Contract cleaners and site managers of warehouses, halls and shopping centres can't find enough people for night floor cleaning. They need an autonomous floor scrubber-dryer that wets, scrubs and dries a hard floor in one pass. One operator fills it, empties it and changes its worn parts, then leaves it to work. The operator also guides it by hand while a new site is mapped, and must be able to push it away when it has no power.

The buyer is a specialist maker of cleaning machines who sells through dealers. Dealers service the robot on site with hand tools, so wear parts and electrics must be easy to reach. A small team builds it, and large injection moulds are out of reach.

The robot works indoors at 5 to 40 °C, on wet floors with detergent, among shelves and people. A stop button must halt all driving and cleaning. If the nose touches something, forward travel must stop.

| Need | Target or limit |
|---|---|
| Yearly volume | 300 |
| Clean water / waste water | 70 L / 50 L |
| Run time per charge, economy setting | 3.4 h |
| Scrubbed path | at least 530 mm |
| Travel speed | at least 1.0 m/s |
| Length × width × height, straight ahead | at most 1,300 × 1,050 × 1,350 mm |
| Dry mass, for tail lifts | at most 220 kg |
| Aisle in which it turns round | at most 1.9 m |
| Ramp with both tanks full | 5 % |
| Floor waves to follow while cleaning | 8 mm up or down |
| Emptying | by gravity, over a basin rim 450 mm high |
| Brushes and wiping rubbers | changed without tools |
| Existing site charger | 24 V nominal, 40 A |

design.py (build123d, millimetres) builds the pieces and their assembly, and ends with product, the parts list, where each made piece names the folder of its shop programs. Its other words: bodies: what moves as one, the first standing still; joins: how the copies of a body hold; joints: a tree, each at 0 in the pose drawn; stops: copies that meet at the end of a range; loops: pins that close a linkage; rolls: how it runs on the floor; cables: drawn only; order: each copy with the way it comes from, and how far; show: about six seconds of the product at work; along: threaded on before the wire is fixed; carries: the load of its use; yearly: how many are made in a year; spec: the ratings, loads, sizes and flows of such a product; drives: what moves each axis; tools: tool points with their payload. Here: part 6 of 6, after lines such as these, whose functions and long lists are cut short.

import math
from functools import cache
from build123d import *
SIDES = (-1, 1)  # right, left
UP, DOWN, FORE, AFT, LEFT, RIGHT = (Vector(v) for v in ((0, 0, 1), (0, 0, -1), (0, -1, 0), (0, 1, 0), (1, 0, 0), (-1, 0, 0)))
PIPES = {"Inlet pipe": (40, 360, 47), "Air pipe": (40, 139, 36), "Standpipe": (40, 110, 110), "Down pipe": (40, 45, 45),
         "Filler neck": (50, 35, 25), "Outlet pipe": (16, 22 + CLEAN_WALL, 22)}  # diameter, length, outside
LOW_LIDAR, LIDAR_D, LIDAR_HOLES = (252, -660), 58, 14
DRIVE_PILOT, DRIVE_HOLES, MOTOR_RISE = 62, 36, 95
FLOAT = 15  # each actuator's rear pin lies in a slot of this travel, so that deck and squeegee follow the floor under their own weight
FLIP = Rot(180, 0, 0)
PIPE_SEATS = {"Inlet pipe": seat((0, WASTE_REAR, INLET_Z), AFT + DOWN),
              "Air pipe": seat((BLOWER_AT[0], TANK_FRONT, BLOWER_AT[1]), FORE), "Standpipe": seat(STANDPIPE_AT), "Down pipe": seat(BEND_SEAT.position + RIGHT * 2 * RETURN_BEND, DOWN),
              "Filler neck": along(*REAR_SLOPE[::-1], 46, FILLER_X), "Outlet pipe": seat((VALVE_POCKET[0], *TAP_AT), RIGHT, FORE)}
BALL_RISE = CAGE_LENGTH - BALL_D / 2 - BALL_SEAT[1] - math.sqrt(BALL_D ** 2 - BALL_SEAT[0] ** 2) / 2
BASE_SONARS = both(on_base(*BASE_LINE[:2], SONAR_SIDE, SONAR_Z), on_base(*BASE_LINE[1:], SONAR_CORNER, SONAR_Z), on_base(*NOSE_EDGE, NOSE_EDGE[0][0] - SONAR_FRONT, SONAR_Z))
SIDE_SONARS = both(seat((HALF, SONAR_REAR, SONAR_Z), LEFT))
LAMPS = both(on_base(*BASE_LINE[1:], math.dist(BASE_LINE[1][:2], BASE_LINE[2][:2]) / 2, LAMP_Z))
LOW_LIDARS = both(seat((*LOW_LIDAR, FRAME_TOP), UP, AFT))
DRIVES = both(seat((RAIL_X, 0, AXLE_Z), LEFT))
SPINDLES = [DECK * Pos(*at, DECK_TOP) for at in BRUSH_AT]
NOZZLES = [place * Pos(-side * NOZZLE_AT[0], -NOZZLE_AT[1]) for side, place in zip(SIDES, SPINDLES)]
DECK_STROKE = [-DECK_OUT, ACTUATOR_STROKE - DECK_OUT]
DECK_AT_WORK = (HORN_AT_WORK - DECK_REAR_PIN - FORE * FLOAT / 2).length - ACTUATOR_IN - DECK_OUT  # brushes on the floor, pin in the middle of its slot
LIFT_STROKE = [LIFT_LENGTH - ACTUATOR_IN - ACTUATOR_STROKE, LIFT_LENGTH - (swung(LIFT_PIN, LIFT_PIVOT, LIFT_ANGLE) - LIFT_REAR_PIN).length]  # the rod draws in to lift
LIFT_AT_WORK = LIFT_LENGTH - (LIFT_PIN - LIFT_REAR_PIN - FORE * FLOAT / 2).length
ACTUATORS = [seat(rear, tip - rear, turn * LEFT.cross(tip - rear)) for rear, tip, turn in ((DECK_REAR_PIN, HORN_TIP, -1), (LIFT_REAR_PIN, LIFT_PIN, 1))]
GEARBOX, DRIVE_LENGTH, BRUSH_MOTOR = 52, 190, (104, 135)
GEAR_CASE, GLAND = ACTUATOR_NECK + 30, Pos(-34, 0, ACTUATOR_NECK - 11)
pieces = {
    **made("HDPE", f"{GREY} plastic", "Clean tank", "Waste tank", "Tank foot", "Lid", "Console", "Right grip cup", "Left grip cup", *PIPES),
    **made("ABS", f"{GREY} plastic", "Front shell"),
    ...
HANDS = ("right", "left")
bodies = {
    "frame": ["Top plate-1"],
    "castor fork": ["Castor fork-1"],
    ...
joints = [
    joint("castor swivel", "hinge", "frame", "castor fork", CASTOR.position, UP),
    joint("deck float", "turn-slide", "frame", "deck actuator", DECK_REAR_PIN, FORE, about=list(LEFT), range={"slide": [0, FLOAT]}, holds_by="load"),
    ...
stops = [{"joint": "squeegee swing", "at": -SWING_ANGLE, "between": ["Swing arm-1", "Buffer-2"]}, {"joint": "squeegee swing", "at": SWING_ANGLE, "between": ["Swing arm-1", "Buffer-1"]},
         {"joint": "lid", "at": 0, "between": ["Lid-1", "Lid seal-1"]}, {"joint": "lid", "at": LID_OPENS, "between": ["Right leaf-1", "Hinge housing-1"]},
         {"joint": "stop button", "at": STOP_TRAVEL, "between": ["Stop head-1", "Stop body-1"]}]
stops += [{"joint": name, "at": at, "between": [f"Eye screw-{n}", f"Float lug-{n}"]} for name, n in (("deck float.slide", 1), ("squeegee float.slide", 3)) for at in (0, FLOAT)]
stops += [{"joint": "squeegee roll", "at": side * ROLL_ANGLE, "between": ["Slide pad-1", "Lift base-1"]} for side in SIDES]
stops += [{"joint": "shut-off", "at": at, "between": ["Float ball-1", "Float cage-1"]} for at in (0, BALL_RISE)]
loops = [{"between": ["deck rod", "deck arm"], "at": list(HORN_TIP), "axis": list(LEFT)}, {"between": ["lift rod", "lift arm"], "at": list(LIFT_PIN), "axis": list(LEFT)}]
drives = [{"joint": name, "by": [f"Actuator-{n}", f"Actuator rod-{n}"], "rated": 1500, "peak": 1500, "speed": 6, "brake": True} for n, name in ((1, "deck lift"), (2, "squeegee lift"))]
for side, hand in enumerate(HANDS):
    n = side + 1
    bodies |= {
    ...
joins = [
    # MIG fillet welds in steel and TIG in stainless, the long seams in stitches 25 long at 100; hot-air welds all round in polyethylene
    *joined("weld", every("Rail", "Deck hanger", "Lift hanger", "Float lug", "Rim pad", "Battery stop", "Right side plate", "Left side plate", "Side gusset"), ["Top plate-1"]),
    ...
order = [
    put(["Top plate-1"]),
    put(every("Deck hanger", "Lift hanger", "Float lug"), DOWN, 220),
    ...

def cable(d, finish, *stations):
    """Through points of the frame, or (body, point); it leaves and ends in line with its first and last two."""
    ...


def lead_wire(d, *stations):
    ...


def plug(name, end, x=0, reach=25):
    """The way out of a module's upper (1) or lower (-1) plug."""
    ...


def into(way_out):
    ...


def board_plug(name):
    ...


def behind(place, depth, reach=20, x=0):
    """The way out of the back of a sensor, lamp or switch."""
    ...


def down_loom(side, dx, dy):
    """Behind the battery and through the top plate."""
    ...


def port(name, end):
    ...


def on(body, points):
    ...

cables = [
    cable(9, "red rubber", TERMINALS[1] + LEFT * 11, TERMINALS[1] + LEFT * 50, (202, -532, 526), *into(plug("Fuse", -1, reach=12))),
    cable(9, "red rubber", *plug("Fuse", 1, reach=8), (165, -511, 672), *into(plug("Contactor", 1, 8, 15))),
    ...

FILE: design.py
for side, hand in enumerate(HANDS):
    s = SIDES[side]
    motor_plug, brush_plug = behind(DRIVES[side] * Pos(58, MOTOR_RISE, -120) * Rot(0, -90, 0), 0, 30), behind(SPINDLES[side] * Pos(0, -BRUSH_MOTOR[0] / 2 - 12, 85) * Rot(-90, 0, 0), 0, 30)
    sonars = [SIDE_SONARS[side], *BASE_SONARS[side::2]]
    gland = behind(ACTUATORS[side] * GLAND, 0)
    cables += [
        lead_wire(10, *plug("Traction drive", -1, 20 * s + 5, 60), *[(-100, -514, 448), (-30, -516, 442), (140, -519, 450)] * side, *down_loom(s, -7, 8), (s * 203, -526, 238), (s * 210, -490, 232), (s * 219, -420, 246), (s * 222, -300, 252),
                  *([(-190, -205, 235), (-130, -135, 202)], [(218, -150, 254), (200, -40, 258), (200, 50, 248), (194, 105, 222), (163, 130, 205), (128, 118, 197)])[side], *into(motor_plug)),
        lead_wire(9, *plug("Cleaning drive", -1, 12 * s, 60), *down_loom(s, -8, -4), (s * 190, -530, 225), brush_plug[1] + Vector(s * 15, -30, 10), *on("deck", into(brush_plug))),
        lead_wire(5, *plug("Cleaning drive", -1, 3 * s, 80), *down_loom(s, 5, -6), (s * 170, -510, 240), *([(-100, -480, 268), (-38, -440, 274), (-34, -350, 240)], [(100, -440, 272), (80, -340, 274), (76, -200, 268), (30, -135, 245)])[side],
                  *on(("deck actuator", "lift actuator")[side], into(gland))),
        lead_wire(5, *plug("Computer", -1, -45 + 15 * side, 6), (-150, -560, 770), (-170 + 260 * side, -610, 690), (s * 225, -600, 560), (s * 222, -605, 350),
                  *into(behind(LOW_LIDARS[side] * Rot(0, 0, 30 * s) * Pos(s * LIDAR_D / 2, 0, 18) * Rot(0, -90 * s, 0), 0, 18))),
        lead_wire(4, *board_plug(f"{hand} sensors"), (-170, -555, 665), (s * 180, -585, 610), (s * 205, -560, 520), *down_loom(s, 1, -12)[1:], (s * 185, -630, 266), (s * 140, -710, 256), *into(behind(sonars[3], 16, 12))),
        lead_wire(4, *behind(sonars[3], 16, 12, 12), (s * 190, -715, 235), *into(behind(sonars[2], 16, 12))),
        lead_wire(4, *behind(sonars[2], 16, 12, 12 * s), (s * 258, -640, 228), *into(behind(sonars[1], 16, 12))),
        lead_wire(4, *behind(sonars[1], 16, 12, 12), (s * 256, -500, 222), (s * 262, -300, 222), *into(behind(sonars[0], 16, 12))),
        lead_wire(3, *behind(sonars[2], 16, 12, -12 * s), (s * 226, -700, 205), *into(behind(LAMPS[side], 20, 12))),
        cable(12, "clear", *port("Pump", 1), (140, -585, 165), *[(60, -585, 200), (-60, -590, 200)] * (1 - side), (s * 116, -540, 205), NOZZLES[side].position + Vector(0, -60, 100), *on("deck", into(behind(NOZZLES[side] * FLIP, 20, 30)))),
    ]

product = {
    "name": "Autonomous floor scrubber-dryer",
    "yearly": 300,
    "pieces": pieces,
    "bodies": bodies,
    "joins": joins,
    "joints": joints,
    "stops": stops,
    "loops": loops,
    "drives": drives,
    "rolls": {"along": list(FORE), "wheels": [[f"{hand} {name}", f"{piece}-{side + 1}"] for name, piece in (("wheel", "Tyre"), ("castor roll", "Castor wheel"), ("tail roll", "Tail wheel")) for side, hand in enumerate(HANDS)]},
    "cables": cables,
    "order": order,
    "tools": [{"on": "Clean tank-1", "at": [0, -90, 460], "payload_kg": 70}, {"on": "Waste tank-1", "at": [0, -300, 700], "payload_kg": 50}],
    "carries": [{"on": ["Clean tank-1"], "newtons": 700}, {"on": ["Waste tank-1"], "newtons": 500}],
    "show": [
        {"light": True, "seconds": 0.4},
        {"move": {"deck lift": DECK_AT_WORK, "deck float.slide": FLOAT / 2, "squeegee lift": LIFT_AT_WORK, "squeegee float.slide": FLOAT / 2, "right brush": 360, "left brush": 360, "castor swivel": 180}, "seconds": 0.8},
        {"move": {"roll": 900, "right brush": 2160, "left brush": 2160, "squeegee swing": 14}, "seconds": 1.5, "steady": True},
        {"move": {"roll": 1500, "right brush": 3240, "left brush": 3240, "squeegee swing": -14}, "seconds": 1, "steady": True},
        {"move": {"deck lift": DECK_STROKE[1], "deck float.slide": 0, "squeegee lift": LIFT_STROKE[1], "squeegee float.slide": 0, "squeegee swing": 0}, "seconds": 1.2},
        {"move": {"lid": 80}, "seconds": 1.1},
    ],
    # A charge lasts 3.4 hours in the economy setting (29 A), and 2.1 at full power (47 A).
    "spec": {"grams": 190000, "volts": 25.6, "run_hours": 3.4,
             "flows": [{"of": "air", "bar": 0.15, "bore": 30, "open": {"shut-off": 0}, "shut": {"shut-off": BALL_RISE}, **{end: list((PIPE_SEATS[name] * Pos(0, 0, PIPES[name][2] - 3)).position) for end, name in (("in", "Inlet pipe"), ("out", "Air pipe"))}}]},
}
